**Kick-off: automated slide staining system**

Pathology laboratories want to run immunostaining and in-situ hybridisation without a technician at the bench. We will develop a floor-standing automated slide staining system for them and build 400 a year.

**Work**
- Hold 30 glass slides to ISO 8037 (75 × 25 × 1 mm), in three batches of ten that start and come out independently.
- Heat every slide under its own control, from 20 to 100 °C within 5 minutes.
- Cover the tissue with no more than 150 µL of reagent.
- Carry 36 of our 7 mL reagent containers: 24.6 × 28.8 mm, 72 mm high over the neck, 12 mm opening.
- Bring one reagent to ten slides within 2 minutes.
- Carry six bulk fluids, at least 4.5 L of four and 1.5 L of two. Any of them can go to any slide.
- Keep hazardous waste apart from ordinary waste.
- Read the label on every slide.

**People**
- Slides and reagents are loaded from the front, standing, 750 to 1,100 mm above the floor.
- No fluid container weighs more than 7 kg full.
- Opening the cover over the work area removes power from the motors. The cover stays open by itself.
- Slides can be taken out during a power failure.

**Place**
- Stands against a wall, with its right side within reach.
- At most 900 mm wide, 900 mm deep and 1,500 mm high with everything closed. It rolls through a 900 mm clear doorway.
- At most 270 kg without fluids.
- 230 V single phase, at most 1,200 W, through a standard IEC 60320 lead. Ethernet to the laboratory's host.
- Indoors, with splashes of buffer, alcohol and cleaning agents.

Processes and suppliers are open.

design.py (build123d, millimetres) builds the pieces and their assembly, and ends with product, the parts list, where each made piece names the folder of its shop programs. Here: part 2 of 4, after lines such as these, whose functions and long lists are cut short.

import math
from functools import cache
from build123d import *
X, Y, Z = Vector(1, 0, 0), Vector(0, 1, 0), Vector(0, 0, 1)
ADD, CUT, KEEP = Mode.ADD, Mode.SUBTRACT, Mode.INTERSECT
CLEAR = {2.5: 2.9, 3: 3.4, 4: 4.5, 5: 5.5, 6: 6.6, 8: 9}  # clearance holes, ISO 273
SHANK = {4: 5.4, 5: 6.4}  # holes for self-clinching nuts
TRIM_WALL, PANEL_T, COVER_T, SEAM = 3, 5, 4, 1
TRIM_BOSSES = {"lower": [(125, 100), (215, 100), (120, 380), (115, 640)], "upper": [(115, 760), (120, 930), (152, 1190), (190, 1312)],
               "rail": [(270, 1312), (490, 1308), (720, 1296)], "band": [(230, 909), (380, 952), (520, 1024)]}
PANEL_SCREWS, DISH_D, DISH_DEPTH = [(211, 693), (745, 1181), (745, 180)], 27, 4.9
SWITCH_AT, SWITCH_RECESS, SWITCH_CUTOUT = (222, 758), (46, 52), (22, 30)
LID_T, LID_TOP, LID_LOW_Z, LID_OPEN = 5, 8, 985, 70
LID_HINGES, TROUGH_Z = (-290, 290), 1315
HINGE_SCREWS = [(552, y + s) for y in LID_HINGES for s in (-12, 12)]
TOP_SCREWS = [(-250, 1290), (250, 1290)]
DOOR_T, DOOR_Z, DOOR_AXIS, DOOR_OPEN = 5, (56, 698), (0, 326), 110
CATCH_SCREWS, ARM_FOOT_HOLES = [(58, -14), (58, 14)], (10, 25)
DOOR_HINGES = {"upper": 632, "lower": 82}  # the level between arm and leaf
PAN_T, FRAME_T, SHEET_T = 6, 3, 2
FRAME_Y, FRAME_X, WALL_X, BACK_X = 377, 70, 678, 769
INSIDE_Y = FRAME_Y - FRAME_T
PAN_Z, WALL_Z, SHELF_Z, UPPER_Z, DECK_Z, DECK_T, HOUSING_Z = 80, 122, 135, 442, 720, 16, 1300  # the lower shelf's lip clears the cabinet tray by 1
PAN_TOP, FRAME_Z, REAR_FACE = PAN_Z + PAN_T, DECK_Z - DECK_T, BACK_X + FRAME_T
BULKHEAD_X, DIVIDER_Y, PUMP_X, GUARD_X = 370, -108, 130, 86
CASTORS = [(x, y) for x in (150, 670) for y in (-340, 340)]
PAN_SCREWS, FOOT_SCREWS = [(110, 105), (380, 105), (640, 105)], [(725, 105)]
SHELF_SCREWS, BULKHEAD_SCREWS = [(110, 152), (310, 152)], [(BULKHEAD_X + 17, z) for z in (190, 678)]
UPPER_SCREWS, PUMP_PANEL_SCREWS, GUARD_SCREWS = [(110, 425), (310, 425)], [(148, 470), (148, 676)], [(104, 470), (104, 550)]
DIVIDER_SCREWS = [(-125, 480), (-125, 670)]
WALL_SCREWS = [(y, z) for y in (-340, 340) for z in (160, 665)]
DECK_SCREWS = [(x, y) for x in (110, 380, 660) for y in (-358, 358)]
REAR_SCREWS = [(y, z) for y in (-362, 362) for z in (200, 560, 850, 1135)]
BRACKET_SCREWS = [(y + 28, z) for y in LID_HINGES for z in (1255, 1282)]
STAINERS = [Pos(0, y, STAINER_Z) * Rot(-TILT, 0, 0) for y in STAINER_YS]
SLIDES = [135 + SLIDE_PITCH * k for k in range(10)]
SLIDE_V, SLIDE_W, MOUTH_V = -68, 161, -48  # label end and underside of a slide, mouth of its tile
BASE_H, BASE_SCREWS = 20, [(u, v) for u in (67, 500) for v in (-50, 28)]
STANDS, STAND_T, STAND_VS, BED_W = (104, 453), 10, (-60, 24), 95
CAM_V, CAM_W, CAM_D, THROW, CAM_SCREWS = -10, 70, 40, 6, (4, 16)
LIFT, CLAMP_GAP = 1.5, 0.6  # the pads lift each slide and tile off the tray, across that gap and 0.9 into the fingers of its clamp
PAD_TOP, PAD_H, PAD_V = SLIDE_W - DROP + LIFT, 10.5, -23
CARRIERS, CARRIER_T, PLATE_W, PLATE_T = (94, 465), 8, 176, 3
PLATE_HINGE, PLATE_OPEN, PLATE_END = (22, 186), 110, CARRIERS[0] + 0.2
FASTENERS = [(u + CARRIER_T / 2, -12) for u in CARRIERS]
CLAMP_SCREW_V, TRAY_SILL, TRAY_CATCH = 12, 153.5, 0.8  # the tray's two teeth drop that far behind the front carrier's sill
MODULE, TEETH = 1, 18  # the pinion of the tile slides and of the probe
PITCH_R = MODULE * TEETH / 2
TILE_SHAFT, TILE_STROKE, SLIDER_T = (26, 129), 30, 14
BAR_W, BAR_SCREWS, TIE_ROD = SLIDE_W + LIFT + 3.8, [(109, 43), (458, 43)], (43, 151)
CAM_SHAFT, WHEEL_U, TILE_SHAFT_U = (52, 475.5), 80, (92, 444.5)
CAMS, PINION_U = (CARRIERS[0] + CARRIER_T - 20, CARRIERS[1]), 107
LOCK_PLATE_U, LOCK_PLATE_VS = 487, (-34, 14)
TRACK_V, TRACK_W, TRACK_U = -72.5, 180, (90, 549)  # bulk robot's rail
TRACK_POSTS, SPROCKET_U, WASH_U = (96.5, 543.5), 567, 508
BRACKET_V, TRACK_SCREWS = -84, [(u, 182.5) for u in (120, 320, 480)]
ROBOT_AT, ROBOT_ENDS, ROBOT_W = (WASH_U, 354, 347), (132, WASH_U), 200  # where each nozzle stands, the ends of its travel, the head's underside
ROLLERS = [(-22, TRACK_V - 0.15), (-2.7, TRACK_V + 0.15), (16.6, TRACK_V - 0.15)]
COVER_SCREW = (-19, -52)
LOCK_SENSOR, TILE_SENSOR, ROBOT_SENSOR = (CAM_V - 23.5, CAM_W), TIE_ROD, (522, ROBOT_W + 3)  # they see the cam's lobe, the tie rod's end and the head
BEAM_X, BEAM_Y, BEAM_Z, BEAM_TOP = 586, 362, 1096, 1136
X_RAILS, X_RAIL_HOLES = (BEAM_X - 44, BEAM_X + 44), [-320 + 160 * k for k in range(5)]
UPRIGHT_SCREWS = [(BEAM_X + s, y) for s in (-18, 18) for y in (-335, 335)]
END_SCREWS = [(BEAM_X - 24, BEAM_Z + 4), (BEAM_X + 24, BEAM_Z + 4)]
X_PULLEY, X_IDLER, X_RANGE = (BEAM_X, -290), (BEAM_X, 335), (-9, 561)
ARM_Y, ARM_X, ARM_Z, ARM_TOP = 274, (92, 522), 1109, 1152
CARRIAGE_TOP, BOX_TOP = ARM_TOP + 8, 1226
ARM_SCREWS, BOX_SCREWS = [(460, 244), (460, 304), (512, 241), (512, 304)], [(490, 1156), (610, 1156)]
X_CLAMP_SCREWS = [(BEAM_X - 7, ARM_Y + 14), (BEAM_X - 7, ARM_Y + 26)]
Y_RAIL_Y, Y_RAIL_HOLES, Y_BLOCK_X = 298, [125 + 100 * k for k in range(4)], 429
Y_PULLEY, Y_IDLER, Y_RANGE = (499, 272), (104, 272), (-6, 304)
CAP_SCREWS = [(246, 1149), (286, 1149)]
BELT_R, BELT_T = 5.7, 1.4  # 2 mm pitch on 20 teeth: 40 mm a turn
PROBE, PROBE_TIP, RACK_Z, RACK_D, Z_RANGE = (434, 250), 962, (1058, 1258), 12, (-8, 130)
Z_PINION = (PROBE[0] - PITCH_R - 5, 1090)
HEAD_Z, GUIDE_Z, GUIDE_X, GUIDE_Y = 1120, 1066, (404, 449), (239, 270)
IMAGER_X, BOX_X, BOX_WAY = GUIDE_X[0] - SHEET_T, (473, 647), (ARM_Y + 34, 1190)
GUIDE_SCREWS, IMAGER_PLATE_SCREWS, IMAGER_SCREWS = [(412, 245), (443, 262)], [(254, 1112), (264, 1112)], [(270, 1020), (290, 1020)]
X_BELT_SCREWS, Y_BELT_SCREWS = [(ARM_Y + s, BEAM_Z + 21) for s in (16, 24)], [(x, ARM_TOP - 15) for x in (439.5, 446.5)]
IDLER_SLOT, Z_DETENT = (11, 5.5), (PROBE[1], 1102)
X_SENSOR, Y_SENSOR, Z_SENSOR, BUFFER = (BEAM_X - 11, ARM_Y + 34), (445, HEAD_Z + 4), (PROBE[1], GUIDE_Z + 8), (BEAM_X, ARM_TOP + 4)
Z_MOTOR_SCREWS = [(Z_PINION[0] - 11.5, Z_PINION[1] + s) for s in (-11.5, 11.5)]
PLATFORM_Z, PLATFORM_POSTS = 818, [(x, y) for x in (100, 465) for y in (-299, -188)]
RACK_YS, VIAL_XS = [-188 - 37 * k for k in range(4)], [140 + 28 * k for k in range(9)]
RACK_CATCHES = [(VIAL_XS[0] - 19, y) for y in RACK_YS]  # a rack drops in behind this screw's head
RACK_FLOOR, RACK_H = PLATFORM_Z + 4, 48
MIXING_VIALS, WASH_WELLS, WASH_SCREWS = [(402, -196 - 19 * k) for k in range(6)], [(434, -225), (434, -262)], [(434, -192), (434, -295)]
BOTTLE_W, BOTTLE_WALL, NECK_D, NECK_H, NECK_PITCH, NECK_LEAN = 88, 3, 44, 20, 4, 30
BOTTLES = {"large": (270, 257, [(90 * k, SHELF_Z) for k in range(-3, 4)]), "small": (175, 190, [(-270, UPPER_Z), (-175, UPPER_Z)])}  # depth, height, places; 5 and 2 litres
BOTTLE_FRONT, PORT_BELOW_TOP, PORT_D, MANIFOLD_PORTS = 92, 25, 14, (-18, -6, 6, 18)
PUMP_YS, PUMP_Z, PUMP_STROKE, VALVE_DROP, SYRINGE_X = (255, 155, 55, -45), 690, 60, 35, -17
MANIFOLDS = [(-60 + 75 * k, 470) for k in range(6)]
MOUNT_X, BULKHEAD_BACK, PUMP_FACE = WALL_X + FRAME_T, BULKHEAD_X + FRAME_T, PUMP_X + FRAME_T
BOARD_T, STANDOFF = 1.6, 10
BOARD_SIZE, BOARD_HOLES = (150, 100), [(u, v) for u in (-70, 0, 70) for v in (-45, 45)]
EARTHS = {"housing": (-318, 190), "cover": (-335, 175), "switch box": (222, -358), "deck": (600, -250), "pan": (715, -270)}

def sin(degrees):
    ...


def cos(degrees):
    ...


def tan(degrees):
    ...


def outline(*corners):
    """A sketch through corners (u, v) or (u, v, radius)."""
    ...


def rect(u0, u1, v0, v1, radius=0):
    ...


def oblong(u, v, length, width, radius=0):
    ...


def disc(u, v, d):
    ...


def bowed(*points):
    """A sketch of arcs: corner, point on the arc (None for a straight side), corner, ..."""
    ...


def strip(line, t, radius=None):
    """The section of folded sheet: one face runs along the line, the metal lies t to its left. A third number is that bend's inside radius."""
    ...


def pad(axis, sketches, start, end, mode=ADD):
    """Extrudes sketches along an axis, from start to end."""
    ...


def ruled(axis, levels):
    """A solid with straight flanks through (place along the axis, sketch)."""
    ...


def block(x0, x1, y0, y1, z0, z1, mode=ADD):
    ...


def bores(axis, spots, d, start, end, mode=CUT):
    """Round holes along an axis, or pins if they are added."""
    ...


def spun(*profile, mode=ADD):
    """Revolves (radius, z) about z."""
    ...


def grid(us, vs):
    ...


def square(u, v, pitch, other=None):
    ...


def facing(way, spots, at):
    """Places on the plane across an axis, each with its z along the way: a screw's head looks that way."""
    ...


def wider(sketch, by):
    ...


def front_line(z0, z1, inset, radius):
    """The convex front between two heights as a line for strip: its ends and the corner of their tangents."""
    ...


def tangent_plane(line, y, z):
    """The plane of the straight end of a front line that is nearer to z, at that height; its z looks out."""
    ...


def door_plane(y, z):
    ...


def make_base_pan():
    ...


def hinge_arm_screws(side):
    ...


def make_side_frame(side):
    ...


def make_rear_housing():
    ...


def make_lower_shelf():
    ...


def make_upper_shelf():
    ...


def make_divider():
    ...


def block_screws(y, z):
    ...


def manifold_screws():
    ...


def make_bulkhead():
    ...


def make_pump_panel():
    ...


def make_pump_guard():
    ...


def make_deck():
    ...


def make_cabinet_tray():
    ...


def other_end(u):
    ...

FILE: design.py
def top_plate_section():
    """Two ribs keep it within 0.1 under the clamps' 75 N; the tall one lands on the carriers when the plate is open."""
    (v, w), top = PLATE_HINGE, PLATE_W + PLATE_T
    tail = w + (w - PLATE_W - 4 * sin(PLATE_OPEN)) / -cos(PLATE_OPEN)
    return outline((-59, PLATE_W), (v, PLATE_W), (v + 4, PLATE_W + 4), (v + 4, tail), (v, tail, 1), (v, w + 5), (v - 4, w + 4, 1), (v - 4, top, 1),
                   (-41, top, 1), (-41, top + 17, 1), (-44, top + 17, 1), (-44, top), (-59, top, 0.5))


def make_top_plate():
    """A slot over each tile, an opening over its mouth, and a notch at each end that passes a wing fastener."""
    with BuildPart() as plate:
        pad("x", top_plate_section(), PLATE_END, other_end(PLATE_END))
        openings = [o for u in SLIDES for o in (rect(u - 6, u + 6, -38, 5, 4), rect(u - 13.5, u + 13.5, -66, -44.5, 3))] + [oblong(*spot, 28, 14, 3) for spot in FASTENERS]
        pad("z", openings, PLATE_W, PLATE_W + PLATE_T, CUT)
        bores("z", [(u, CLAMP_SCREW_V) for u in SLIDES], CLEAR[3], PLATE_W, PLATE_W + PLATE_T)
        for end, way in ((PLATE_END, 1), (other_end(PLATE_END), -1)):
            bores("x", [PLATE_HINGE], 4, end, end + 12 * way)
    return plate.part


def make_tile_clamp():
    """Hangs under the top plate; four spring fingers press on the rims of a tile, with 1.9 N each, and ramp it in as it returns."""
    tip, root, t = SLIDE_W + 5.5 + CLAMP_GAP - PLATE_W, -20.5, 1.5
    lower = [(2, -t), (20.5, tip), (22, tip)]
    upper = [(22, tip + t), (20.5, tip + t), (2, 0)]
    fingers = outline(*[(root + v, w) for v, w in lower + upper], *[(root - v, w) for v, w in (lower + upper)[::-1]])
    with BuildPart() as clamp:
        pad("z", rect(-9.7, 9.7, root - 2, 17, 1), -t, 0)
        pad("z", oblong(0, root, 24.6, 4), -t, 0)
        pad("z", rect(-5.5, 5.5, root - 9, 4, 4), -t, 0, CUT)
        for s in (-1, 1):
            pad("x", fingers, s * 10.5, s * 12.3)
        add(ruled("z", [(-t, disc(0, CLAMP_SCREW_V, 6.2)), (-7.5, disc(0, CLAMP_SCREW_V, 5.8))]))
        bores("z", [(0, CLAMP_SCREW_V)], 2.3, -7.5, 0)
    return clamp.part


def make_slide_tray():
    """Ten beds for ISO 8037 slides, to 26 x 76, each with a window for its pad and three ribs that guide slide and tile; the handle droops in front.
    Two ramped teeth keep it against the rear carrier, within 0.5 of its place over the pads."""
    w = SLIDE_W - 2
    with BuildPart() as tray:
        pad("z", rect(92, CARRIERS[1] - 0.2, -75, 19, 2), w, SLIDE_W + 1)
        pad("z", [rect(u - 13.1, u + 13.1, SLIDE_V - 0.7, SLIDE_V + 75.7) for u in SLIDES], SLIDE_W, SLIDE_W + 1, CUT)
        pad("z", [outline((u - 11.2, -51, 1), (u + 11.2, -51, 1), (u + 11.2, 3, 1), (u + 4, 3), (u + 4, 11.5, 2), (u - 4, 11.5, 2), (u - 4, 3), (u - 11.2, 3, 1)) for u in SLIDES], w, SLIDE_W + 1, CUT)
        pad("z", [oblong(u + s, -19, 1.6, 50) for u in SLIDES for s in (-13.9, 13.9)] + [oblong(u, SLIDE_V - 1.5, 16, 1.6) for u in SLIDES], SLIDE_W + 1, SLIDE_W + 2.6)
        for v in (-62, 13.5):
            add(ruled("z", [(w, rect(110, 457, v - 0.9, v + 0.9)), (w - 4, rect(111, 456, v - 0.7, v + 0.7))]))
            add(ruled("z", [(z, rect(CARRIERS[0] + CARRIER_T + ahead, 122 - back, v - half, v + half)) for z, ahead, back, half in ((w, 0.1, 0, 1), (TRAY_SILL, 0.3, 10, 0.8), (TRAY_SILL - TRAY_CATCH, 1.1, 14, 0.75))]))
        pad("y", strip([(96, w), (78, w, 60), (40, w - 9)], -3), -68, 12)
    return tray.part


def make_slide():
    with BuildPart() as slide:
        block(-12.5, 12.5, 0, 75, 0, 1)  # ISO 8037
    return slide.part


def make_cover_tile():
    """About its mouth, on the slide's face: a 0.1 chamber between two sealing walls, a raised mouth, two wings and a T tail."""
    def both(*half):
        return outline(*half, *[(-u, v) for u, v in half[::-1]])
    with BuildPart() as tile:
        add(ruled("z", [(w, both((12.5 - d, d), (12.5 - d, 55 - d / 3), (5 - d, 61 - d / 3), (5 - d, 74 - d), (1 - d, 74 - d), (1 - d, 78 + d), (5 - d, 78 + d), (5 - d, 80 - d))) for w, d in ((0, 0), (5.5, 0.1))]))
        pad("x", outline((-1, 4.5), (54.8, 4.5), (54.9, 2.5), (78.1, 2.5), (78.2, 6), (-1, 6)), -13, 13, CUT)
        add(ruled("z", [(2.5, rect(-10.3, 10.3, 7, 53.2)), (4.5, rect(-10.5, 10.5, 4, 53.4))]), mode=CUT)
        pad("z", [rect(12, 15, 0.2, 4), rect(-15, -12, 0.2, 4)], 2, 4.5)
        pad("z", both((10.5, 0), (10.5, 54), (4, 59)), 0, 0.1, CUT)
        pad("x", outline((0, 0), (6, 0), (6, 0.1), (0, 2.5)), -10.5, 10.5, CUT)
        bores("z", [(0, 0)], 5, 0, 4.5)
    return tile.part


def rack_gaps(first, count, root):
    """The gaps of a straight rack along u, with its pitch line at v = 0; root is +1 or -1, the side on which its body lies."""
    half = math.pi * MODULE / 4 + 0.03
    return [outline(*[(first + math.pi * MODULE * k + s * (half - depth * tan(20)), root * depth) for s, depth in ((-1, -1.2), (-1, 1.25), (1, 1.25), (1, -1.2))]) for k in range(count)]


def make_tile_slider(side, teeth=True):
    """A rack with a tongue for the carrier's slot, and a seat for the tile bar; a threaded rod with lock nuts ties the two together."""
    v, pitch = TILE_SHAFT[0], TILE_SHAFT[1] + PITCH_R
    with BuildPart() as slider:
        pad("x", outline((-16, pitch - MODULE), (49, pitch - MODULE), (49, BAR_W), (37, BAR_W), (37, 145.5, 3), (-16, 145.5)), 0, side * SLIDER_T)
        pad("x", rect(-14, 26, 139.5, 145, 2.2), 0, -side * 6)
        bores("z", [(side * 6.9, BAR_SCREWS[0][1])], 4, BAR_W - 11, BAR_W)
        bores("x", [TIE_ROD], 4, 0, side * SLIDER_T)
        if teeth:
            pad("x", [Pos(0, pitch) * gap for gap in rack_gaps(v - 12.5 * math.pi * MODULE, 19, 1)], 0, side * SLIDER_T, CUT)
    return slider.part


def tile_bar_section():
    """The tiles' tails run along the groove as the tray goes in. They stand 1.2 in it, and 2.7 when the pads have lifted them."""
    low, v = BAR_W, MOUTH_V + 78
    return outline((v - 2.5, low, 0.4), (v - 0.3, low, 0.4), (v - 0.3, low + 3.5), (v + 2.3, low + 3.5), (v + 2.3, low, 0.4), (48, low, 0.4), (48, low + 6, 1), (v - 2.5, low + 6, 1))


def make_tile_bar():
    with BuildPart() as bar:
        pad("x", tile_bar_section(), 103, other_end(103))
        pad("z", [rect(u - 12, u + 12, 35, 45, 3.1) for u in SLIDES], SLIDE_W, PLATE_W, CUT)
        bores("z", BAR_SCREWS, CLEAR[4], SLIDE_W, PLATE_W)
    return bar.part


def gear_sketch():
    base = PITCH_R * cos(20)

    def flank(r, turn, side):
        pressure = math.acos(min(base / r, 1))
        half = (math.pi / 2 - 0.06) / TEETH + tan(20) - math.radians(20) - math.tan(pressure) + pressure
        return r * math.cos(turn + side * half), r * math.sin(turn + side * half)
    root, tip, points = PITCH_R - 1.25 * MODULE, PITCH_R + MODULE, []
    for k in range(TEETH):
        turn = 2 * math.pi * k / TEETH
        points += [flank(root, turn, -1), None, flank(base, turn, -1), flank(PITCH_R + 0.1, turn, -1), flank(tip, turn, -1), None,
                   flank(tip, turn, 1), flank(PITCH_R + 0.1, turn, 1), flank(base, turn, 1), None, flank(root, turn, 1), None]
    return bowed(*points)


def make_pinion(teeth=True):
    """Its long hub, with two set screws, also couples a motor to a shaft."""
    with BuildPart() as pinion:
        spun((0, 0), (PITCH_R + MODULE, 0), (PITCH_R + MODULE, 8), (7, 8), (7, 21.5), (6.5, 22), (0, 22))
        if teeth:
            pad("z", disc(0, 0, 30) - gear_sketch(), 0, 8, CUT)
        bores("z", [(0, 0)], 5.02, 0, 22)
        bores("x", [(0, 12), (0, 18.5)], 3, 0, 8)
    return pinion.part


def make_cam():
    """An eccentric, about its rim; two set screws, so that it also couples the motor to the shaft."""
    with BuildPart() as cam:
        spun((0, 0), (CAM_D / 2 - 0.5, 0), (CAM_D / 2, 0.5), (CAM_D / 2, 19.5), (CAM_D / 2 - 0.5, 20), (0, 20))
        bores("z", [(0, -THROW)], 8.02, 0, 20)
        bores("x", [(-THROW, z) for z in CAM_SCREWS], 4, 0, -CAM_D / 2)
    return cam.part


def make_hand_wheel():
    """Frees the tray by hand when the power is off; so does a key in the screw at the shaft's end, through the fascia."""
    with BuildPart() as wheel:
        spun((0, 0), (24, 0), (25, 1), (25, 11), (22, 14), (0, 14))
        bores("z", [(0, 0)], 8.02, 0, 14)
        bores("x", [(0, 6)], 4, 0, 25)
    return wheel.part


def make_rod(d, length):
    with BuildPart() as rod:
        bores("z", [(0, 0)], d, 0, length, ADD)
    return rod.part


def cam_seats():
    return [WHEEL_U - 6, *(CAMS[0] + s for s in CAM_SCREWS), CAMS[1] + CAM_SCREWS[0]]


def pinion_seats():
    return [PINION_U + 12, other_end(PINION_U + 18.5)]


def make_shaft(d, ends, seats, screw, key=0):
    """With a drilled seat, 1 deep, for the tip of each set screw; these are all fitted with thread locker."""
    with BuildPart() as shaft:
        bores("z", [(0, 0)], d, *ends, ADD)
        bores("x", [(0, u) for u in seats], screw + 0.1, d / 2 - 1, d)
        if key:
            bores("z", [(0, 0)], key, ends[0], ends[0] + 13)
    return shaft.part


def lock_motor_screws():
    return square(CAM_V, CAM_W, 19.8)


def make_lock_plate():
    with BuildPart() as plate:
        pad("x", outline((-42, BASE_H), (22, BASE_H), (22, 95, 10), (-42, 95, 10)), LOCK_PLATE_U, LOCK_PLATE_U + 8)
        bores("x", [(CAM_V, CAM_W)], 22.5, LOCK_PLATE_U, LOCK_PLATE_U + 8)
        bores("x", lock_motor_screws(), CLEAR[3], LOCK_PLATE_U, LOCK_PLATE_U + 8)
        bores("x", [LOCK_SENSOR], 5, LOCK_PLATE_U, LOCK_PLATE_U + 8)  # home sensor of the cam
        bores("z", [(LOCK_PLATE_U + 4, v) for v in LOCK_PLATE_VS], 4, BASE_H, BASE_H + 14)
    return plate.part


def bracket_screws():
    return grid([u + STAND_T / 2 for u in STANDS], (50, 75))


def make_rail_bracket():
    with BuildPart() as bracket:
        pad("y", outline((100, 40, 3), (467, 40, 3), (530, 150, 10), (530, 211, 3), (TRACK_U[0], 211, 3), (TRACK_U[0], 150, 10)), BRACKET_V - SHEET_T, BRACKET_V)
        pad("y", [rect(u, u + 90, 70, 150, 10) for u in (135, 240, 345)], BRACKET_V - SHEET_T, BRACKET_V, CUT)
        bores("y", bracket_screws(), CLEAR[4], BRACKET_V - SHEET_T, BRACKET_V)
        bores("y", TRACK_SCREWS, CLEAR[3], BRACKET_V - SHEET_T, BRACKET_V)
        bores("y", [ROBOT_SENSOR], 5, BRACKET_V - SHEET_T, BRACKET_V)
    return bracket.part


def track_section():
    """A channel: the chain runs on its floor, the rollers in the vees above."""
    half = [(11.5, 0, 0.5), (11.5, 19, 0.5), (8.5, 19), (8.5, 17.5), (9.7, 16.2), (9.7, 14.8), (8.5, 13.5), (8.5, 5)]
    return outline(*[(TRACK_V + v, TRACK_W + w, *r) for v, w, *r in half], *[(TRACK_V - v, TRACK_W + w, *r) for v, w, *r in half[::-1]])


def cup_screws():
    return [(WASH_U - 6, TRACK_V), (WASH_U + 6, TRACK_V)]


def make_bulk_rail():
    with BuildPart() as rail:
        pad("x", track_section(), *TRACK_U)
        bores("y", TRACK_SCREWS, 3, BRACKET_V, BRACKET_V + 9)
        bores("z", [(TRACK_POSTS[0], TRACK_V), *cup_screws()], 3, TRACK_W, TRACK_W + 5)
        bores("z", [(TRACK_POSTS[1], TRACK_V)], CLEAR[3], TRACK_W, TRACK_W + 5)
    return rail.part


def make_stop_post():
    """Stops a bulk head; at the front the chain's idler turns under its shoulder."""
    with BuildPart() as post:
        spun((1.6, 0), (2.5, 0), (2.5, 7.2), (3.5, 7.2), (3.5, 18.7), (3.2, 19), (1.6, 19))
    return post.part


def bulk_motor_screws():
    return square(SPROCKET_U, TRACK_V, 23)[::3]


def make_rail_housing():
    top = TRACK_W + 19
    with BuildPart() as housing:
        pad("z", rect(535, 585, TRACK_V - 17, TRACK_V + 17, 3), TRACK_W - 6, top)
        pad("z", rect(525, TRACK_U[1] + 3, TRACK_V - 11.6, TRACK_V + 11.6, 2.1), TRACK_W, top, CUT)
        pad("z", rect(540, SPROCKET_U + 8.5, TRACK_V - 8.5, TRACK_V + 8.5, 8), TRACK_W + 5, top, CUT)
        bores("z", [(SPROCKET_U, TRACK_V)], 6.5, TRACK_W - 6, top)
        bores("z", [(SPROCKET_U, TRACK_V)], 22.2, TRACK_W - 6, TRACK_W - 3.8)  # NEMA 11
        bores("z", bulk_motor_screws(), CLEAR[2.5], TRACK_W - 6, top)
        bores("z", [(TRACK_POSTS[1], TRACK_V)], 3, TRACK_W - 6, TRACK_W)
    return housing.part


def make_wash_cup():
    with BuildPart() as cup:
        pad("z", rect(WASH_U - 11, WASH_U + 11, -82, MOUTH_V + 11, 4), TRACK_W - 20, TRACK_W)
        bores("z", [(WASH_U, MOUTH_V)], 14, TRACK_W - 9, TRACK_W)
        bores("z", [(WASH_U, MOUTH_V)], 6, TRACK_W - 20, TRACK_W - 9)
        bores("z", cup_screws(), CLEAR[3], TRACK_W - 20, TRACK_W)
    return cup.part


def make_robot_plate():
    """About the nozzle; the fork under it takes the chain's drive link."""
    with BuildPart() as plate:
        pad("z", rect(-32, 32, -83, MOUTH_V + 9, 3), ROBOT_W, ROBOT_W + 6)
        pad("z", rect(26, 32, TRACK_V - 8.2, TRACK_V - 2.8), ROBOT_W - 13, ROBOT_W)
        pad("z", rect(26, 32, TRACK_V - 6.6, TRACK_V - 4.4), ROBOT_W - 13, ROBOT_W - 8.5, CUT)
        bores("z", ROLLERS + [COVER_SCREW], 3, ROBOT_W, ROBOT_W + 6)
        bores("z", [(0, MOUTH_V)], 6, ROBOT_W, ROBOT_W + 6)
    return plate.part


def make_robot_cover(hollow=True):
    def plan(d):
        return outline((-32 + d, -83 + d, 5 - d), (32 - d, -83 + d, 5 - d), (32 - d, -58 - d, 5 - d), (-8 - d, -58 - d, 2 + d), (-8 - d, -39 - d, 5 - d), (-32 + d, -39 - d, 5 - d))
    low = ROBOT_W + 6
    with BuildPart() as cover:
        add(ruled("z", [(low, plan(0)), (low + 10.5, plan(0.4)), (low + 12, plan(1.6))]))
        if hollow:
            add(ruled("z", [(low, plan(1.8)), (low + 10.2, plan(2.2))]), mode=CUT)
            add(ruled("z", [(low, disc(*COVER_SCREW, 6.4)), (low + 10.2, disc(*COVER_SCREW, 6.8))]))
            add(ruled("z", [(low, disc(*COVER_SCREW, CLEAR[3] + 0.3)), (low + 12, disc(*COVER_SCREW, CLEAR[3]))]), mode=CUT)
    return cover.part


# ================================================================ gantry
def make_upright():
    """About the beam's middle, on the right side."""
    y, t = -BEAM_Y, 5
    with BuildPart() as upright:
        pad("x", strip([(y + 45, DECK_Z), (y, DECK_Z), (y, BEAM_Z), (y + 45, BEAM_Z)], -t, 6.5), -46, 46)
        pad("z", strip([(-61, y + 35), (-61, y), (61, y), (61, y + 35)], t, 6.5), DECK_Z + 15, BEAM_Z - 15)
        pad("y", [rect(-28, 28, 1005, 1055, 8), rect(-20, 20, 800, 970, 8)], y, y + t, CUT)
        feet = [(x - BEAM_X, v) for x, v in UPRIGHT_SCREWS if v < 0]
        bores("z", feet, CLEAR[6], DECK_Z, DECK_Z + t)
        bores("z", feet, CLEAR[6], BEAM_Z - t, BEAM_Z)
        pad("z", oblong(0, -X_IDLER[1], 14, 19, 6), BEAM_Z - t, BEAM_Z, CUT)  # for the idler's nut
    return upright.part


def beam_section():
    x, floor = BEAM_X, BEAM_Z + 8
    sketch = outline((x - 59, BEAM_Z, 2), (x + 59, BEAM_Z, 2), (x + 59, BEAM_TOP, 2), (x + 29, BEAM_TOP, 1), (x + 29, floor, 1), (x - 29, floor, 1), (x - 29, BEAM_TOP, 1), (x - 59, BEAM_TOP, 2))
    return sketch - [rect(r - 11, r + 11, BEAM_Z + 5, BEAM_TOP - 6, 2) for r in X_RAILS]


def make_x_beam():
    with BuildPart() as beam:
        pad("y", beam_section(), -BEAM_Y, BEAM_Y)
        bores("z", grid(X_RAILS, X_RAIL_HOLES), 3, BEAM_TOP - 6, BEAM_TOP)
        bores("z", UPRIGHT_SCREWS, CLEAR[6], BEAM_Z, BEAM_Z + 8)
        bores("z", [X_PULLEY], 22.2, BEAM_Z, BEAM_Z + 8)
        bores("z", square(*X_PULLEY, 31), CLEAR[3], BEAM_Z, BEAM_Z + 8)  # NEMA 17
        pad("z", oblong(*X_IDLER, *IDLER_SLOT[::-1], 2.6), BEAM_Z, BEAM_Z + 8, CUT)  # tensions the belt
        bores("z", [X_SENSOR], 5, BEAM_Z, BEAM_Z + 8)  # home sensor: the belt clamp passes over it
        for end in (-1, 1):
            bores("y", END_SCREWS, 4, end * BEAM_Y, end * (BEAM_Y - 14))
    return beam.part


def make_end_plate():
    with BuildPart() as plate:
        pad("y", outline((BEAM_X - 62, BEAM_Z - 4, 3), (BEAM_X + 62, BEAM_Z - 4, 3), (BEAM_X + 62, 1168, 14), (BEAM_X - 62, 1168, 14)), 0, 5)
        bores("y", END_SCREWS, CLEAR[4], 0, 5)
        bores("y", [BUFFER], 4, 0, 5)
    return plate.part


def x_block_screws():
    return [s for x in X_RAILS for s in square(x, ARM_Y, 25)]


def make_carriage():
    with BuildPart() as carriage:
        pad("z", rect(452, 648, ARM_Y - 48.5, ARM_Y + 52.5, 3), ARM_TOP, CARRIAGE_TOP)
        bores("z", x_block_screws() + X_CLAMP_SCREWS + square(*Y_PULLEY, 31), CLEAR[3], ARM_TOP, CARRIAGE_TOP)
        bores("z", [Y_PULLEY], 22.2, ARM_TOP, CARRIAGE_TOP)
        bores("z", ARM_SCREWS, CLEAR[5], ARM_TOP, CARRIAGE_TOP)
        for y, way in ((ARM_Y - 48.5, 1), (ARM_Y + 52.5, -1)):
            bores("y", BOX_SCREWS, 3, y, y + 9 * way)
    return carriage.part


def make_belt_clamp():
    x, y = X_CLAMP_SCREWS[0][0], ARM_Y + 20
    with BuildPart() as clamp:
        pad("z", rect(x - 7, x + 5, y - 10, y + 10, 1), BEAM_Z + 18, ARM_TOP)
        block(BEAM_X - BELT_R - 1.7, BEAM_X - BELT_R, y - 10, y + 10, BEAM_Z + 18, BEAM_Z + 24.5, CUT)
        bores("z", X_CLAMP_SCREWS, 3, ARM_TOP - 11, ARM_TOP)
        bores("x", X_BELT_SCREWS, 3, x - 7, BEAM_X - BELT_R - 1)
    return clamp.part


def make_root_box():
    t, y0, y1 = 1.5, ARM_Y - 50, ARM_Y + 54
    with BuildPart() as box:
        pad("x", strip([(y0, ARM_TOP), (y0, BOX_TOP), (y1, BOX_TOP), (y1, ARM_TOP)], -t), BOX_X[0] + 4, BOX_X[1] - 4)
        pad("y", strip([(BOX_X[0], CARRIAGE_TOP + 1), (BOX_X[0], BOX_TOP), (BOX_X[1], BOX_TOP), (BOX_X[1], CARRIAGE_TOP + 1)], -t), y0 + 4, y1 - 4)
        bores("z", [(500 + 8 * i + 4 * (j % 2), y0 + 24 + 7 * j) for i in range(16) for j in range(7)], 4.6, BOX_TOP - t, BOX_TOP)
        bores("y", BOX_SCREWS, CLEAR[3], y0, y1)
        bores("x", [BOX_WAY], 22, BOX_X[0], BOX_X[0] + t)
    return box.part


def arm_section():
    a, b = ARM_Y - 42, ARM_Y + 42
    return outline((a, ARM_Z, 1), (a + 4, ARM_Z, 1), (a + 4, ARM_TOP - 6, 1), (b - 4, ARM_TOP - 6, 1), (b - 4, ARM_Z, 1), (b, ARM_Z, 1), (b, ARM_TOP, 3), (a, ARM_TOP, 3))


def make_y_arm():
    with BuildPart() as arm:
        pad("x", arm_section(), *ARM_X)
        pad("z", rect(PROBE[0] - Y_RANGE[1] - 12, PROBE[0] - Y_RANGE[0] + 10, PROBE[1] - 8.5, PROBE[1] + 8.5, 8), ARM_TOP - 6, ARM_TOP, CUT)
        bores("z", [(x, Y_RAIL_Y) for x in Y_RAIL_HOLES], 3, ARM_TOP - 6, ARM_TOP)
        pad("z", oblong(*Y_IDLER, *IDLER_SLOT, 2.6), ARM_TOP - 6, ARM_TOP, CUT)  # tensions the belt
        bores("z", ARM_SCREWS, 5, ARM_TOP - 6, ARM_TOP)
        bores("z", [Y_PULLEY], 22.2, ARM_TOP - 6, ARM_TOP)
        bores("z", square(*Y_PULLEY, 31), CLEAR[3], ARM_TOP - 6, ARM_TOP)
        bores("x", CAP_SCREWS, 3, ARM_X[0], ARM_X[0] + 10)
        bores("y", [Y_SENSOR], 5, ARM_Y + 38, ARM_Y + 42)  # home sensor
    return arm.part


def make_arm_cap():
    with BuildPart() as cap:
        pad("x", rect(ARM_Y - 42, ARM_Y + 42, ARM_Z, ARM_TOP + 2, 3), ARM_X[0] - 2, ARM_X[0])
        bores("x", CAP_SCREWS, CLEAR[3], ARM_X[0] - 2, ARM_X[0])
    return cap.part


def make_head_plate():
    """Hangs from the arm's guide block; two set screws pinch the belt in the slotted ridge."""
    top, belt = HEAD_Z + 8, Y_PULLEY[1] + BELT_R
    with BuildPart() as plate:
        pad("z", rect(ARM_X[0] + Y_RANGE[1], 452, GUIDE_Y[0], 311.5, 2), HEAD_Z, top)
        pad("z", rect(Y_BLOCK_X - 15, Y_BLOCK_X + 15, belt + 4.3, 311.5), top, ARM_TOP - 19)
        pad("z", rect(436, 450, belt - 5, belt + 4.3), top, ARM_TOP - 12)
        pad("z", rect(436, 450, belt - 0.3, belt + BELT_T), ARM_TOP - 18.5, ARM_TOP - 12, CUT)
        bores("y", Y_BELT_SCREWS, 3, belt - 5, belt)
        bores("z", square(Y_BLOCK_X, Y_RAIL_Y, 20) + GUIDE_SCREWS, CLEAR[3], HEAD_Z, ARM_TOP)
        bores("z", [PROBE], RACK_D + 0.6, HEAD_Z, top)
    return plate.part


def make_rack_guide():
    with BuildPart() as guide:
        pad("y", rect(*GUIDE_X, GUIDE_Z, HEAD_Z, 2), *GUIDE_Y)
        bores("y", [Z_PINION], 22.1, PROBE[1] - 5, GUIDE_Y[1])
        bores("z", [PROBE], RACK_D + 0.08, GUIDE_Z, HEAD_Z)
        bores("y", Z_MOTOR_SCREWS, CLEAR[2.5], *GUIDE_Y)
        bores("z", GUIDE_SCREWS, 3, HEAD_Z - 11, HEAD_Z)
        bores("x", IMAGER_PLATE_SCREWS, 3, GUIDE_X[0], GUIDE_X[0] + 10)
        bores("x", [Z_SENSOR], 5, PROBE[0], GUIDE_X[1])  # home sensor
        bores("x", [Z_DETENT], 4, PROBE[0], GUIDE_X[1])  # its plunger drags with 3 N, so that the probe's 0.7 N stays up without power
    return guide.part


def make_probe_rack(teeth=True):
    """A tube, about its axis, with teeth on its front, and in its back the hole that the home sensor finds."""
    with BuildPart() as rack:
        spun((2.1, RACK_Z[0]), (RACK_D / 2, RACK_Z[0]), (RACK_D / 2, RACK_Z[1]), (2.1, RACK_Z[1]))
        bores("z", [(0, 0)], 5, RACK_Z[0], RACK_Z[0] + 10)
        bores("z", [(0, 0)], 5, RACK_Z[1] - 10, RACK_Z[1])
        bores("x", [(0, Z_SENSOR[1])], 3.5, 0, RACK_D)
        if teeth:
            pad("y", [Pos(-5, 0) * Rot(0, 0, 90) * gap for gap in rack_gaps(Z_PINION[1] - 5 * math.pi * MODULE, 50, -1)], -RACK_D, RACK_D, CUT)
    return rack.part


def make_probe():
    with BuildPart() as probe:
        spun((0.6, PROBE_TIP), (1, PROBE_TIP), (1, RACK_Z[1] + 16), (0.6, RACK_Z[1] + 16))
    return probe.part


def make_imager_plate():
    with BuildPart() as plate:
        pad("z", strip([(GUIDE_X[0], GUIDE_Y[0]), (GUIDE_X[0], 304), (GUIDE_X[0] - 20, 304)], SHEET_T), 990, ARM_Z - 3)
        block(IMAGER_X, GUIDE_X[0], *GUIDE_Y, ARM_Z - 3, HEAD_Z - 2)
        pad("x", [rect(230, 260, 980, GUIDE_Z - 6, 4), rect(274, 296, 1072, 1098, 4)], IMAGER_X, GUIDE_X[0], CUT)
        bores("x", IMAGER_PLATE_SCREWS + IMAGER_SCREWS, CLEAR[3], IMAGER_X, GUIDE_X[0])
    return plate.part


# ================================================================ reagents and fluids
def platform_section():
    """A floor with a rib on each side of each rack."""
    ribs = [y + 18.5 for y in RACK_YS] + [RACK_YS[-1] - 18.5]
    top = [p for y in ribs for p in ((y + 1.25, RACK_FLOOR), (y + 1.25, RACK_FLOOR + 7, 0.6), (y - 1.25, RACK_FLOOR + 7, 0.6), (y - 1.25, RACK_FLOOR))]
    return outline((ribs[-1] - 1.25, PLATFORM_Z, 0.6), (ribs[0] + 1.25, PLATFORM_Z, 0.6), *top[1:-1])


def make_platform():
    with BuildPart() as platform:
        pad("x", platform_section(), 85, 478)
        bores("z", PLATFORM_POSTS + WASH_SCREWS, CLEAR[5], PLATFORM_Z, RACK_FLOOR)
        bores("z", WASH_WELLS, 9, PLATFORM_Z, RACK_FLOOR)
        bores("z", RACK_CATCHES, 4, PLATFORM_Z, RACK_FLOOR)
    return platform.part


def make_reagent_rack():
    """Nine cells, and a handle level with the rim."""
    with BuildPart() as rack:
        add(ruled("z", [(w, rect(VIAL_XS[0] - 15.2 + d, VIAL_XS[-1] + 15.2 - d, -17.2 + d, 17.2 - d, 4 - d)) for w, d in ((0, 0.6), (RACK_H, 0))]))
        pad("z", rect(48, VIAL_XS[0] - 12, -12, 12, 5), RACK_H - 3, RACK_H)
        add([ruled("z", [(2, oblong(x, 0, 25, 29.2, 1.4)), (RACK_H, oblong(x, 0, 26.2, 30.4, 2))]) for x in VIAL_XS], mode=CUT)
        pad("z", rect(56, 86, -6, 6, 5), RACK_H - 3, RACK_H, CUT)
    return rack.part


def make_wash_block():
    """Six mixing vials and two wash wells; stands on the platform's ribs and two spacers, and stops the racks."""
    low, top = RACK_FLOOR + 7, RACK_FLOOR + 55
    with BuildPart() as wash:
        pad("z", rect(VIAL_XS[-1] + 15.5, 450, -308, -179, 5), low, top)
        bores("z", MIXING_VIALS, 11.2, top - 35, top)
        bores("z", WASH_WELLS, 14, low + 12, top)
        bores("z", WASH_WELLS, 6, low, low + 12)
        bores("z", WASH_SCREWS, 5, low, low + 16)
    return wash.part


def neck_plane(size):
    """At the root of a bottle's neck, on its sloping shoulder."""
    return Plane((36, 0, BOTTLES[size][1] - 40 * tan(NECK_LEAN)), x_dir=Y, z_dir=(-sin(NECK_LEAN), 0, cos(NECK_LEAN)))


def neck_turn(play=0):
    """One turn of the neck's moulded thread; with play, of the groove in the cap."""
    r = NECK_D / 2
    section = outline((r - 0.5, -1.2 - play), (r + 1.8 + play, -0.4 - play), (r + 1.8 + play, 0.4 + play), (r - 0.5, 1.2 + play))
    return Solid.sweep(Plane.XZ * section, Edge.make_helix(NECK_PITCH, NECK_PITCH, r), is_frenet=True)


def bottle_body(size, wall=0):
    """A bottle with a sloping shoulder, a grip on both sides and a leaning neck; with a wall, the room inside."""
    depth, height, _ = BOTTLES[size]
    half, more = BOTTLE_W / 2 - wall, wall * tan(15)
    side = outline((0, 0, 16), (depth, 0, 16), (depth, height, 16), (76, height, 16), (0, height - 76 * tan(NECK_LEAN), 16))
    with BuildPart() as body:
        pad("y", wider(side, -wall), -half, half)
        fillet([edge for face in body.faces().filter_by(Plane.XZ) for edge in face.edges()], 12 - wall)
        for s in (-1, 1):
            add(ruled("y", [(s * (half - deep), wider(rect(28, 76, 40, height - 75, 20), more - deep / tan(30))) for deep in (-1, 8)]), mode=CUT)
        fillet([edge for face in body.faces().filter_by(Plane.XZ) for rim in face.inner_wires() for edge in rim.edges()], 12 - wall)
        extrude(neck_plane(size).offset(-6) * disc(0, 0, NECK_D - 2 * wall), amount=NECK_H + 6)
        fillet([edge for edge in body.edges().filter_by(GeomType.CIRCLE) if (edge.arc_center - neck_plane(size).origin).length < wall + 1], 3 + wall)
        if not wall:
            add([neck_plane(size).offset(NECK_H - 13 + NECK_PITCH * k) * neck_turn() for k in range(2)])
    return body.part


def make_bottle(size):
    depth, height, _ = BOTTLES[size]
    with BuildPart() as bottle:
        add(bottle_body(size))
        add(bottle_body(size, BOTTLE_WALL), mode=CUT)
        bores("x", [(0, height - PORT_BELOW_TOP)], PORT_D, depth - 5, depth)
    return bottle.part


def make_manifold():
    """One inlet from below, a gallery, and a port on top for each pump"""
    with BuildPart() as manifold:
        pad("x", oblong(0, 0, 64, 26, 3), 0, 16)
        bores("x", block_screws(0, 0), CLEAR[4], 0, 16)
        bores("y", [(8, 2)], 3.3, -32, 19.5)
        bores("y", [(8, 2)], 4, -32, -22.5)
        bores("z", [(8, y) for y in MANIFOLD_PORTS], 6, 5, 13)
        bores("z", [(8, y) for y in MANIFOLD_PORTS], 1.6, 2, 5)
        bores("z", [(8, 0)], 6, -13, -5)
        bores("z", [(8, 0)], 1.6, -5, 2)
    return manifold.part


def make_board():
    """The bare board; all three kinds have one outline."""
    with BuildPart() as board:
        pad("z", oblong(0, 0, *BOARD_SIZE), 0, BOARD_T)
        bores("z", BOARD_HOLES, 3.2, 0, BOARD_T)
    return board.part


# ================================================================ bought parts, to their catalogue sizes
HEADS = {"ISO4762": {2.5: (4.5, 2.5), 3: (5.5, 3), 4: (7, 4), 5: (8.5, 5), 6: (10, 6)}, "ISO7380": {3: (5.7, 1.65), 4: (7.6, 2.2), 5: (9.5, 2.75), 6: (10.5, 3.3)}, "TAPPING": {2.9: (5.5, 2.4)}}


@cache
def make_screw(name):
    standard, size = name.split()
    d, length = map(float, size.lstrip("M").split("x"))
    tip = [(0, -length), (0.3, -length), (d / 2, 2.3 - length)] if standard == "TAPPING" else [(0, -length), (d * 0.38, -length), (d / 2, d * 0.12 - length)]
    with BuildPart() as screw:
        if standard == "ISO4026":
            spun(*tip, (d / 2, 0), (0, 0))
            top = 0
        else:
            wide, top = HEADS[standard][d]
            crown = [(wide / 2, top * 0.9), (wide * 0.45, top)] if standard == "ISO4762" else [(wide / 2, top * 0.15), (wide * 0.45, top * 0.4), (wide * 0.21 + 0.4, top)]
            spun(*tip, (d / 2, 0), (wide / 2, 0), *crown, (0, top))
        pad("z", outline(*[(d * 0.3 * cos(60 * k), d * 0.3 * sin(60 * k)) for k in range(6)]), top, top - d * 0.35, CUT)
    return screw.part


def make_trim_screw():
    with BuildPart() as screw:
        add(Pos(0, 0, 1) * make_screw("TAPPING 2.9x9.5"))
        bores("z", [(0, 0)], 12, 0, 1, ADD)
    return screw.part


def make_turned(*profile):
    """Any bought part that is round."""
    with BuildPart() as part:
        spun(*profile)
    return part.part


def make_bush(bore, outer, flange, length, lip):
    return make_turned((bore / 2, -length), (outer / 2, -length), (outer / 2, 0), (flange / 2, 0), (flange / 2, lip), (bore / 2, lip))


def make_nut(d, flats, height):
    with BuildPart() as nut:
        pad("z", outline(*[(flats / 2 / cos(30) * cos(60 * k), flats / 2 / cos(30) * sin(60 * k)) for k in range(6)]), 0, height)
        bores("z", [(0, 0)], d, 0, height)
    return nut.part


def make_case(length, width, height, threads=(), thread=4, radius=3):
    """A boxed unit that stands on z = 0, with tapped holes in its underside."""
    with BuildPart() as case:
        pad("z", oblong(0, 0, length, width, radius), 0, height)
        if threads:
            bores("z", threads, thread, 0, 8)
    return case.part


def make_motor(side, length, pilot, shaft, holes, thread, gearbox=0):
    """A stepper's fixed part; its face is z = 0, its shaft points up."""
    with BuildPart() as motor:
        pad("z", outline(*[p for a, b in ((1, 1), (-1, 1), (-1, -1), (1, -1)) for p in [(a * side / 2, b * side * 0.42), (a * side * 0.42, b * side / 2)][::a * b]]), -length, -gearbox)
        if gearbox:
            bores("z", [(0, 0)], min(side, 36), -gearbox, 0, ADD)
        if pilot:
            bores("z", [(0, 0)], pilot, 0, 2, ADD)
        bores("z", [(0, 0)], shaft + 0.1, -20, 2)
        bores("z", [(0, 0)], side * 0.55, 3 - length, -20)
        bores("z", holes, thread, -6, 0)
    return motor.part


def make_rotor(side, length, shaft, reach):
    """Its shaft has a flat toward x."""
    with BuildPart() as rotor:
        spun((0, 3.2 - length), (side * 0.27, 3.2 - length), (side * 0.27, -20.2), (shaft / 2, -20.2), (shaft / 2, reach - 0.4), (shaft / 2 - 0.4, reach), (0, reach))
        block(shaft / 2 - (1 if shaft > 6 else 0.5), shaft, -shaft, shaft, 4, reach, CUT)
    return rotor.part


def make_sprocket():
    """Teeth drawn plain; its D bore is 0.04 tight on the motor's shaft."""
    with BuildPart() as sprocket:
        bores("z", [(0, 0)], 9, 0, 6.5, ADD)
        pad("z", disc(0, 0, 4.96) & rect(-3, 1.98, -3, 3), 0, 6.5, CUT)
    return sprocket.part


def make_shoulder_screw(length):
    """Shoulder 5, thread M4 x 8; z = 0 is the shoulder's end."""
    with BuildPart() as screw:
        spun((0, -8), (2, -8), (2, 0), (2.5, 0), (2.5, length), (4, length), (4, length + 3), (0, length + 3))
        pad("z", outline(*[(1.45 * cos(60 * k), 1.45 * sin(60 * k)) for k in range(6)]), length + 1, length + 3, CUT)
    return screw.part


def make_clinch_nut(d):
    body = {4: 7.9, 5: 8.7}[d]
    return make_turned((d / 2, -0.9), (SHANK[d] / 2, -0.9), (SHANK[d] / 2, 0), (body / 2, 0), (body / 2, 2), (d / 2, 2))


def make_lock_nut(d):
    flats, height, ring = {5: (8, 4.7, 6.2), 6: (10, 5.2, 7)}[d]
    with BuildPart() as nut:
        add(make_nut(d, flats, height))
        spun((d / 2, height), (flats * 0.47, height), (flats * 0.4, ring), (d / 2, ring))
    return nut.part


def make_ring(bore, outer, height):
    return make_turned((bore / 2, 0), (outer / 2, 0), (outer / 2, height), (bore / 2, height))


def make_pulley(bore, hub):
    """20 teeth of 2 mm pitch, drawn plain; the belt runs 1 to 7 above the hub."""
    with BuildPart() as pulley:
        spun((bore / 2, 0), (8, 0), (8, hub + 0.7), (BELT_R, hub + 0.7), (BELT_R, hub + 7.3), (8, hub + 7.3), (8, hub + 8), (bore / 2, hub + 8))
        if bore == 5:
            bores("x", [(0, hub / 2)], 3, 0, 8)
    return pulley.part


def make_loop(span, radius, t, width):
    """An endless belt or chain, from the first wheel's axis along x."""
    def run(r):
        return bowed((0, r), (-r, 0), (0, -r), None, (span, -r), (span + r, 0), (span, r), None)
    with BuildPart() as loop:
        pad("z", run(radius + t) - run(radius), 0, width)
    return loop.part


def make_guide_rail(width, height, start, end, screwed, pitch):
    holes = range(screwed[0], screwed[-1] + 1, pitch)
    with BuildPart() as rail:
        pad("x", guide_sketch(width, height, 0), start, end)
        bores("z", [(x, 0) for x in holes], 3.5, 0, height)
        bores("z", [(x, 0) for x in holes], 6, height - 4.5, height)
    return rail.part

def guide_sketch(width, height, play):
    half = [(width / 2 + play, 0), (width / 2 + play, height - 3.5), (width / 2 - 1 + play, height - 2.5), (width / 2 + play, height - 1.5), (width / 2 + play, height + play)]
    return outline(*half, *[(-u, v) for u, v in half[::-1]])


def make_guide_block(width, height, length, across_block, top, pitch):
    with BuildPart() as carriage:
        pad("x", rect(-across_block / 2, across_block / 2, top - height - 2, top, 1), -length / 2, length / 2)
        pad("x", guide_sketch(width, height, 0.03), -length / 2, length / 2, CUT)
        bores("z", square(0, 0, pitch), 3, top - 4.5, top)
    return carriage.part


def make_grommet(hole, wall):
    r = hole / 2
    return make_turned((r - 2.5, -2), (r + 0.8, -2), (r + 0.8, 0), (r, 0), (r, wall), (r + 2.5, wall), (r + 2.5, wall + 2), (r - 2.5, wall + 2))


def make_earth_lug():
    """A ring terminal on a captive toothed washer, with two barrels."""
    with BuildPart() as lug:
        pad("z", oblong(0, 0, 9, 28, 2), 0, 1.5)
        pad("z", [oblong(0, v, 5, 7) for v in (-10.5, 10.5)], 1.5, 5)
        bores("z", [(0, 0)], 4.3, 0, 1.5)
    return lug.part


def make_castor():
    """Swivel castor, wheel 60, with an M12 stem and a brake pedal; z = 0 is the pan's underside."""
    with BuildPart() as castor:
        spun((0, 17), (6, 17), (6, 0), (24, 0), (24, -14), (0, -14))
        for y in (-16, 13):
            pad("y", outline((-20, -14), (22, -14), (28, 22 - PAN_Z, 8), (10, 22 - PAN_Z, 8)), y * 0.9, y * 0.9 + 2.7)
        bores("y", [(18, 30 - PAN_Z)], 60, -10.5, 10.5, ADD)
        bores("y", [(18, 30 - PAN_Z)], 12, -17, 17, ADD)
        block(20, 46, -10, 10, -17, -13)
    return castor.part


def make_wing_fastener(wing):
    """Quarter-turn fastener: the stud in the carrier, or the wing that lies across the top plate's notch."""
    with BuildPart() as part:
        if wing:
            pad("x", outline((-11, PLATE_T, 0.5), (11, PLATE_T, 0.5), (11, 14, 3), (-11, 14, 3)), -1.2, 1.2)
            bores("z", [(0, 0)], 8, PLATE_T, 12, ADD)
            bores("z", [(0, 0)], 5.1, PLATE_T, 10.1)
        else:
            spun((0, -5.5), (2, -5.5), (2, 0), (2.5, 0), (2.5, 10), (0, 10))
    return part.part


def make_snap_in(width, height, depth, rim, proud, wall):
    """A panel part with its bezel on z = 0 and two barbs behind the wall."""
    with BuildPart() as part:
        pad("z", oblong(0, 0, width, height, 1), -depth, 0)
        pad("z", oblong(0, 0, width + 2 * rim, height + 2 * rim, 3.2), 0, proud)
        for s in (-1, 1):
            pad("x", outline((s * height / 2, -wall - 0.1), (s * (height / 2 + 0.6), -wall - 0.1), (s * height / 2, -wall - 5)), -3, 3)
    return part.part


def make_mains_switch(rocker):
    with BuildPart() as part:
        if rocker:
            pad("x", outline((-12, 2), (12, 2), (12, 8.5), (0, 6.2), (-12, 6)), -8.5, 8.5)
        else:
            add(make_snap_in(*SWITCH_CUTOUT, 24, 3, 6, SHEET_T))
            block(-8.5, 8.5, -12, 12, 2, 6, CUT)
    return part.part


def make_switch_boot():
    """Stretched by 5% over the mains switch, it covers the terminals and grips both cords."""
    w, h = SWITCH_CUTOUT
    with BuildPart() as boot:
        pad("z", oblong(0, 0, w + 5, h + 5, 3), -34, -9)
        pad("z", oblong(0, 0, w - 1.1, h - 1.5, 1), -30, -9, CUT)
        bores("z", [(-5, 0), (5, 0)], 6, -34, -30)
    return boot.part


def make_fan():
    with BuildPart() as fan:
        pad("z", oblong(0, 0, 120, 120, 6), 0, 25)
        bores("z", [(0, 0)], 115, 0, 25)
        bores("z", [(0, 0)], 42, 0, 25, ADD)
        for angle in (0, 60, 120):
            pad("z", Rot(0, 0, angle) * oblong(0, 0, 117, 7), 0, 25)
        bores("z", square(0, 0, 105), 4, 0, 12)
    return fan.part


def make_container():
    """7 mL reagent container with an open neck."""
    with BuildPart() as container:
        pad("z", oblong(0, 0, 24.6, 28.8, 2), 0, 66)
        bores("z", [(0, 0)], 16, 66, 72, ADD)
        bores("z", [(0, 0)], 12, 2, 72)
    return container.part


def make_bottle_cap():
    with BuildPart() as cap:
        pad("z", outline(*[((28 - k % 2) * cos(10 * k), (28 - k % 2) * sin(10 * k)) for k in range(36)]), -16, 3)
        bores("z", [(0, 0)], NECK_D + 1.2, -16, 0.1)
        bores("z", [(0, 0)], 1, 0, 3)
        for k in range(4):
            add(Pos(0, 0, NECK_PITCH * k - 21) * neck_turn(0.6), mode=CUT)
        add(Pos(0, 0, -5) * neck_turn(0.6).split(Plane.XZ.offset(-1), Keep.BOTTOM), mode=CUT)
    return cap.part


def make_bottle_socket():
    """Rubber, in the bottle's port: the dock's spigot squeezes its wall by 15%, and a supply bottle's dip tube hangs on its inner end."""
    r, t = PORT_D / 2, BOTTLE_WALL
    return make_turned((3.6, 2), (r + 2, 2), (r + 2, 0), (r, 0), (r, -t), (r + 1, -t), (r - 1, -t - 4), (r - 1, -10), (3.5, -16), (2, -16), (2, -9.5), (3.6, -9.5))


def make_coupling(size):
    """Self-sealing dock: M12 in the bulkhead, a spigot for the bottle at the end of its reach, a barb behind."""
    reach = BULKHEAD_X - BOTTLE_FRONT - BOTTLES[size][0] - 2
    return make_turned((1.5, -20), (3, -20), (3, -10), (6, -10), (6, 0), (9, 0), (9, reach), (4.1, reach), (4.1, reach + 9), (3, reach + 11), (1.5, reach + 11))


def make_pump(part):
    """Syringe pump with a rotary valve, about the top of its face; the syringe hangs in front."""
    x, z = SYRINGE_X, -VALVE_DROP
    with BuildPart() as pump:
        if part == "body":
            pad("x", rect(-31, 31, -235, 0, 2), 0, 115)
            bores("x", [(0, z)], 36, -30, 0, ADD)
            bores("y", [(x, z)], 8, -19.5, 19.5, ADD)
            bores("z", [(x, 0)], 13, z - 26, z + 24, ADD)
            bores("x", [(0, z)], 14.1, -30, 10)
            block(0, 30, -7.1, 7.1, -160 - PUMP_STROKE, -148, CUT)
            bores("x", [(-26, -12), (26, -223)], 4, 0, 8)
        elif part == "barrel":
            bores("z", [(x, 0)], 11, z - 26, -138, ADD)
            bores("z", [(x, 0)], 6.6, z - 26, -138)
        elif part == "plunger":
            block(x - 6, 29.9, -7, 7, -160, -148)
            bores("x", [(0, -154)], 12, x - 12, x - 6, ADD)
            bores("z", [(x, 0)], 3, -148, z - 34, ADD)
            bores("z", [(x, 0)], 6.5, z - 34, z - 27, ADD)
        else:
            bores("x", [(0, z)], 14, -32, 9.9, ADD)
            bores("y", [(x, z)], 1.6, -7, 7)
    return pump.part


def make_sensor():
    return make_rod(5, -25)


def make_valve_block():
    with BuildPart() as valves:
        pad("x", oblong(0, 0, 64, 26, 3), 0, 16)
        pad("x", [oblong(y, 30, 16, 36, 2) for y in (-18, 0, 18)], 0, 22)
        bores("x", block_screws(0, 0), CLEAR[4], 0, 16)
    return valves.part


def make_waste_pump():
    with BuildPart() as pump:
        pad("z", oblong(0, 0, 150, 80, 5), 0, 12)
        bores("x", [(0, 50)], 78, -15, 80, ADD)
        pad("x", rect(-42, 42, 10, 125, 8), -75, -15)
        bores("z", [(-45, -20), (-45, 20)], 8, 125, 140, ADD)
        bores("z", [(-60, 0), (60, 0)], 5, 0, 8)
    return pump.part


def make_trap():
    """Vacuum vessel with a float switch; two ports in its lid, and a drain low on each side."""
    with BuildPart() as trap:
        spun((0, 0), (45, 0), (45, 190), (48, 190), (48, 205), (0, 205))
        bores("z", [(-20, 0), (20, 0)], 8, 205, 220, ADD)
        bores("y", [(0, 20)], 8, -58, 58, ADD)
        bores("z", [(0, -30), (0, 30)], 5, 0, 8)
    return trap.part


def make_door_catch():
    top = FRAME_Z - COVER_T
    with BuildPart() as catch:
        block(10, FRAME_X - 4, -28, 28, top - 10, top)
        extrude(door_plane(0, top).offset(-DOOR_T - 1) * oblong(0, 0, 80, 40), amount=20, mode=CUT)
        bores("z", CATCH_SCREWS, CLEAR[4], top - 10, top)
    return catch.part


# ================================================================ places
CAM_AXIS, HALF_TURN = [(CAM_V, CAM_W)], Rot(0, 0, 180)
PADS = [Pos(u, PAD_V, PAD_TOP) for u in SLIDES]
PUMPS = [Pos(PUMP_FACE, y, PUMP_Z) for y in PUMP_YS]
ALL_BOSSES = sum(TRIM_BOSSES.values(), [])
PLACED = {}  # each piece, and where its copies stand


def each(name, shape, places=(Location(),)):
    PLACED[name] = places
    return [place * shape for place in places]


def thrice(places):
    return [stainer * place for stainer in STAINERS for place in places]


def on_robots(places=(Location(),)):
    return [stainer * Pos(u, 0, 0) * place for stainer, u in zip(STAINERS, ROBOT_AT) for place in places]


def both_sides(spots, y):
    return facing(-Y, spots, -y) + facing(Y, spots, y)


def both_ends(spots, u):
    return facing(-X, spots, u) + facing(X, spots, other_end(u))


def from_inside(spots, y):
    return facing(Y, spots, -y) + facing(-Y, spots, y)


def manifold_ports():
    x = BULKHEAD_BACK + 8
    return [place for y, z in MANIFOLDS for place in facing(Z, [(x, y + s) for s in MANIFOLD_PORTS], z + 13) + facing(-Z, [(x, y)], z - 13)]


def earth_points(*which):
    """On the face that a lug lies on."""
    faces = {"housing": (X, MOUNT_X), "cover": (-X, BACK_X), "switch box": (Z, SWITCH_AT[1] + 32), "deck": (Z, DECK_Z), "pan": (Z, PAN_TOP)}
    return [facing(faces[k][0], [EARTHS[k]], faces[k][1])[0] for k in which or EARTHS]


# Sheet of 3 mm is too thin to tap: each sheet, and the size and places of its clinch nuts.
FLANGE_Y = INSIDE_Y - FRAME_T
CLINCHED = [
    *[row for sheet, side in (("Right frame-1", -1), ("Left frame-1", 1)) for row in (
        (sheet, 5, facing(Y * -side, PANEL_SCREWS[:1], side * INSIDE_Y) + facing(-Z, [s for s in DECK_SCREWS if s[1] * side > 0], FRAME_Z - FRAME_T) + facing(-X, [s for s in WALL_SCREWS if s[0] * side > 0], WALL_X - FRAME_T)),
        (sheet, 4, facing(X, hinge_arm_screws(side), FRAME_X + FRAME_T)))],
    ("Rear housing-1", 5, from_inside(PANEL_SCREWS[1:], INSIDE_Y) + facing(X, BRACKET_SCREWS, MOUNT_X)),
    ("Rear housing-1", 4, facing(-X, REAR_SCREWS, BACK_X - FRAME_T)),
    ("Rear cover-1", 4, facing(-X, TOP_SCREWS, BACK_X)),
    ("Lower shelf-1", 5, from_inside(SHELF_SCREWS, FLANGE_Y)),
    ("Upper shelf-1", 5, facing(Y, UPPER_SCREWS, -FLANGE_Y) + facing(-Y, UPPER_SCREWS, DIVIDER_Y - 2 * FRAME_T)),
    ("Divider-1", 5, facing(-X, DIVIDER_SCREWS, BULKHEAD_X - FRAME_T)),
    ("Bulkhead-1", 5, from_inside(BULKHEAD_SCREWS, FLANGE_Y)),
    ("Bulkhead-1", 4, facing(-X, manifold_screws(), BULKHEAD_X)),
    *[(sheet, 5, facing(-Y, spots, FLANGE_Y) + facing(Y, spots, DIVIDER_Y + FRAME_T)) for sheet, spots in (("Pump panel-1", PUMP_PANEL_SCREWS), ("Pump guard-1", GUARD_SCREWS))],
    *[(f"Hinge bracket-{k + 1}", 5, facing(-Z, HINGE_SCREWS[2 * k:2 * k + 2], TROUGH_Z - COVER_T - FRAME_T)) for k in (0, 1)],
]


def clinch_places(d):
    return [place for _, size, places in CLINCHED if size == d for place in places]


def bottle_places(size):
    return [Pos(BOTTLE_FRONT, y, z) for y, z in BOTTLES[size][2]]


def hinge_places(which):
    return [Pos(DOOR_AXIS[0], side * DOOR_AXIS[1], DOOR_HINGES[which]) for side in (-1, 1)]


def lid_plane(y, z):
    return tangent_plane(front_line(LID_LOW_Z, 1350, 3, 0), y, z)


if __name__ == "__main__":
    assembly = Compound(children=[
        # chassis
        *each("Base pan", make_base_pan()),  # Base pan
        *each("Castor", make_castor(), facing(Z, CASTORS, PAN_Z)),  # Castor
        *each("Castor nut", make_nut(12, 18, 10.8), facing(Z, CASTORS, PAN_TOP)),  # Castor nut
        *each("Right frame", make_side_frame(-1)),  # Right frame
        *each("Left frame", make_side_frame(1)),  # Left frame
        *each("Lower shelf", make_lower_shelf()),  # Lower shelf
        *each("Upper shelf", make_upper_shelf()),  # Upper shelf
        *each("Divider", make_divider()),  # Divider
        *each("Bulkhead", make_bulkhead()),  # Bulkhead
        *each("Pump panel", make_pump_panel()),  # Pump panel
        *each("Pump guard", make_pump_guard()),  # Pump guard
        *each("Large clinch nut", make_clinch_nut(5), clinch_places(5)),  # Large clinch nut
        *each("Small clinch nut", make_clinch_nut(4), clinch_places(4)),  # Small clinch nut
        *each("Right frame screw", make_screw("ISO7380 M5x10"), facing(-Y, PAN_SCREWS + SHELF_SCREWS + BULKHEAD_SCREWS + UPPER_SCREWS, -FRAME_Y)),  # Right frame screw
        *each("Left frame screw", make_screw("ISO7380 M5x10"), facing(Y, PAN_SCREWS + SHELF_SCREWS + BULKHEAD_SCREWS + PUMP_PANEL_SCREWS + GUARD_SCREWS, FRAME_Y)),  # Left frame screw
        *each("Divider screw", make_screw("ISO7380 M5x10"), facing(Y, UPPER_SCREWS, DIVIDER_Y) + facing(-Y, PUMP_PANEL_SCREWS + GUARD_SCREWS, DIVIDER_Y - FRAME_T) + facing(X, DIVIDER_SCREWS, BULKHEAD_BACK)),  # Divider screw
        *each("Rear housing", make_rear_housing()),  # Rear housing
        *each("Housing screw", make_screw("ISO7380 M5x10"), facing(X, WALL_SCREWS, MOUNT_X) + both_sides(FOOT_SCREWS, FRAME_Y)),  # Housing screw
        *each("Deck", make_deck()),  # Deck
        *each("Deck screw", make_screw("ISO7380 M5x22"), facing(Z, DECK_SCREWS, DECK_Z)),  # Deck screw
        *each("Cabinet tray", make_cabinet_tray(), [Pos(217.5, 0, PAN_TOP)]),  # Cabinet tray
        # fluids
        *each("Pump body", make_pump("body"), PUMPS),  # Pump body
        *each("Syringe barrel", make_pump("barrel"), PUMPS),  # Syringe barrel
        *each("Pump plunger", make_pump("plunger"), PUMPS),  # Pump plunger
        *each("Valve rotor", make_pump("rotor"), PUMPS),  # Valve rotor
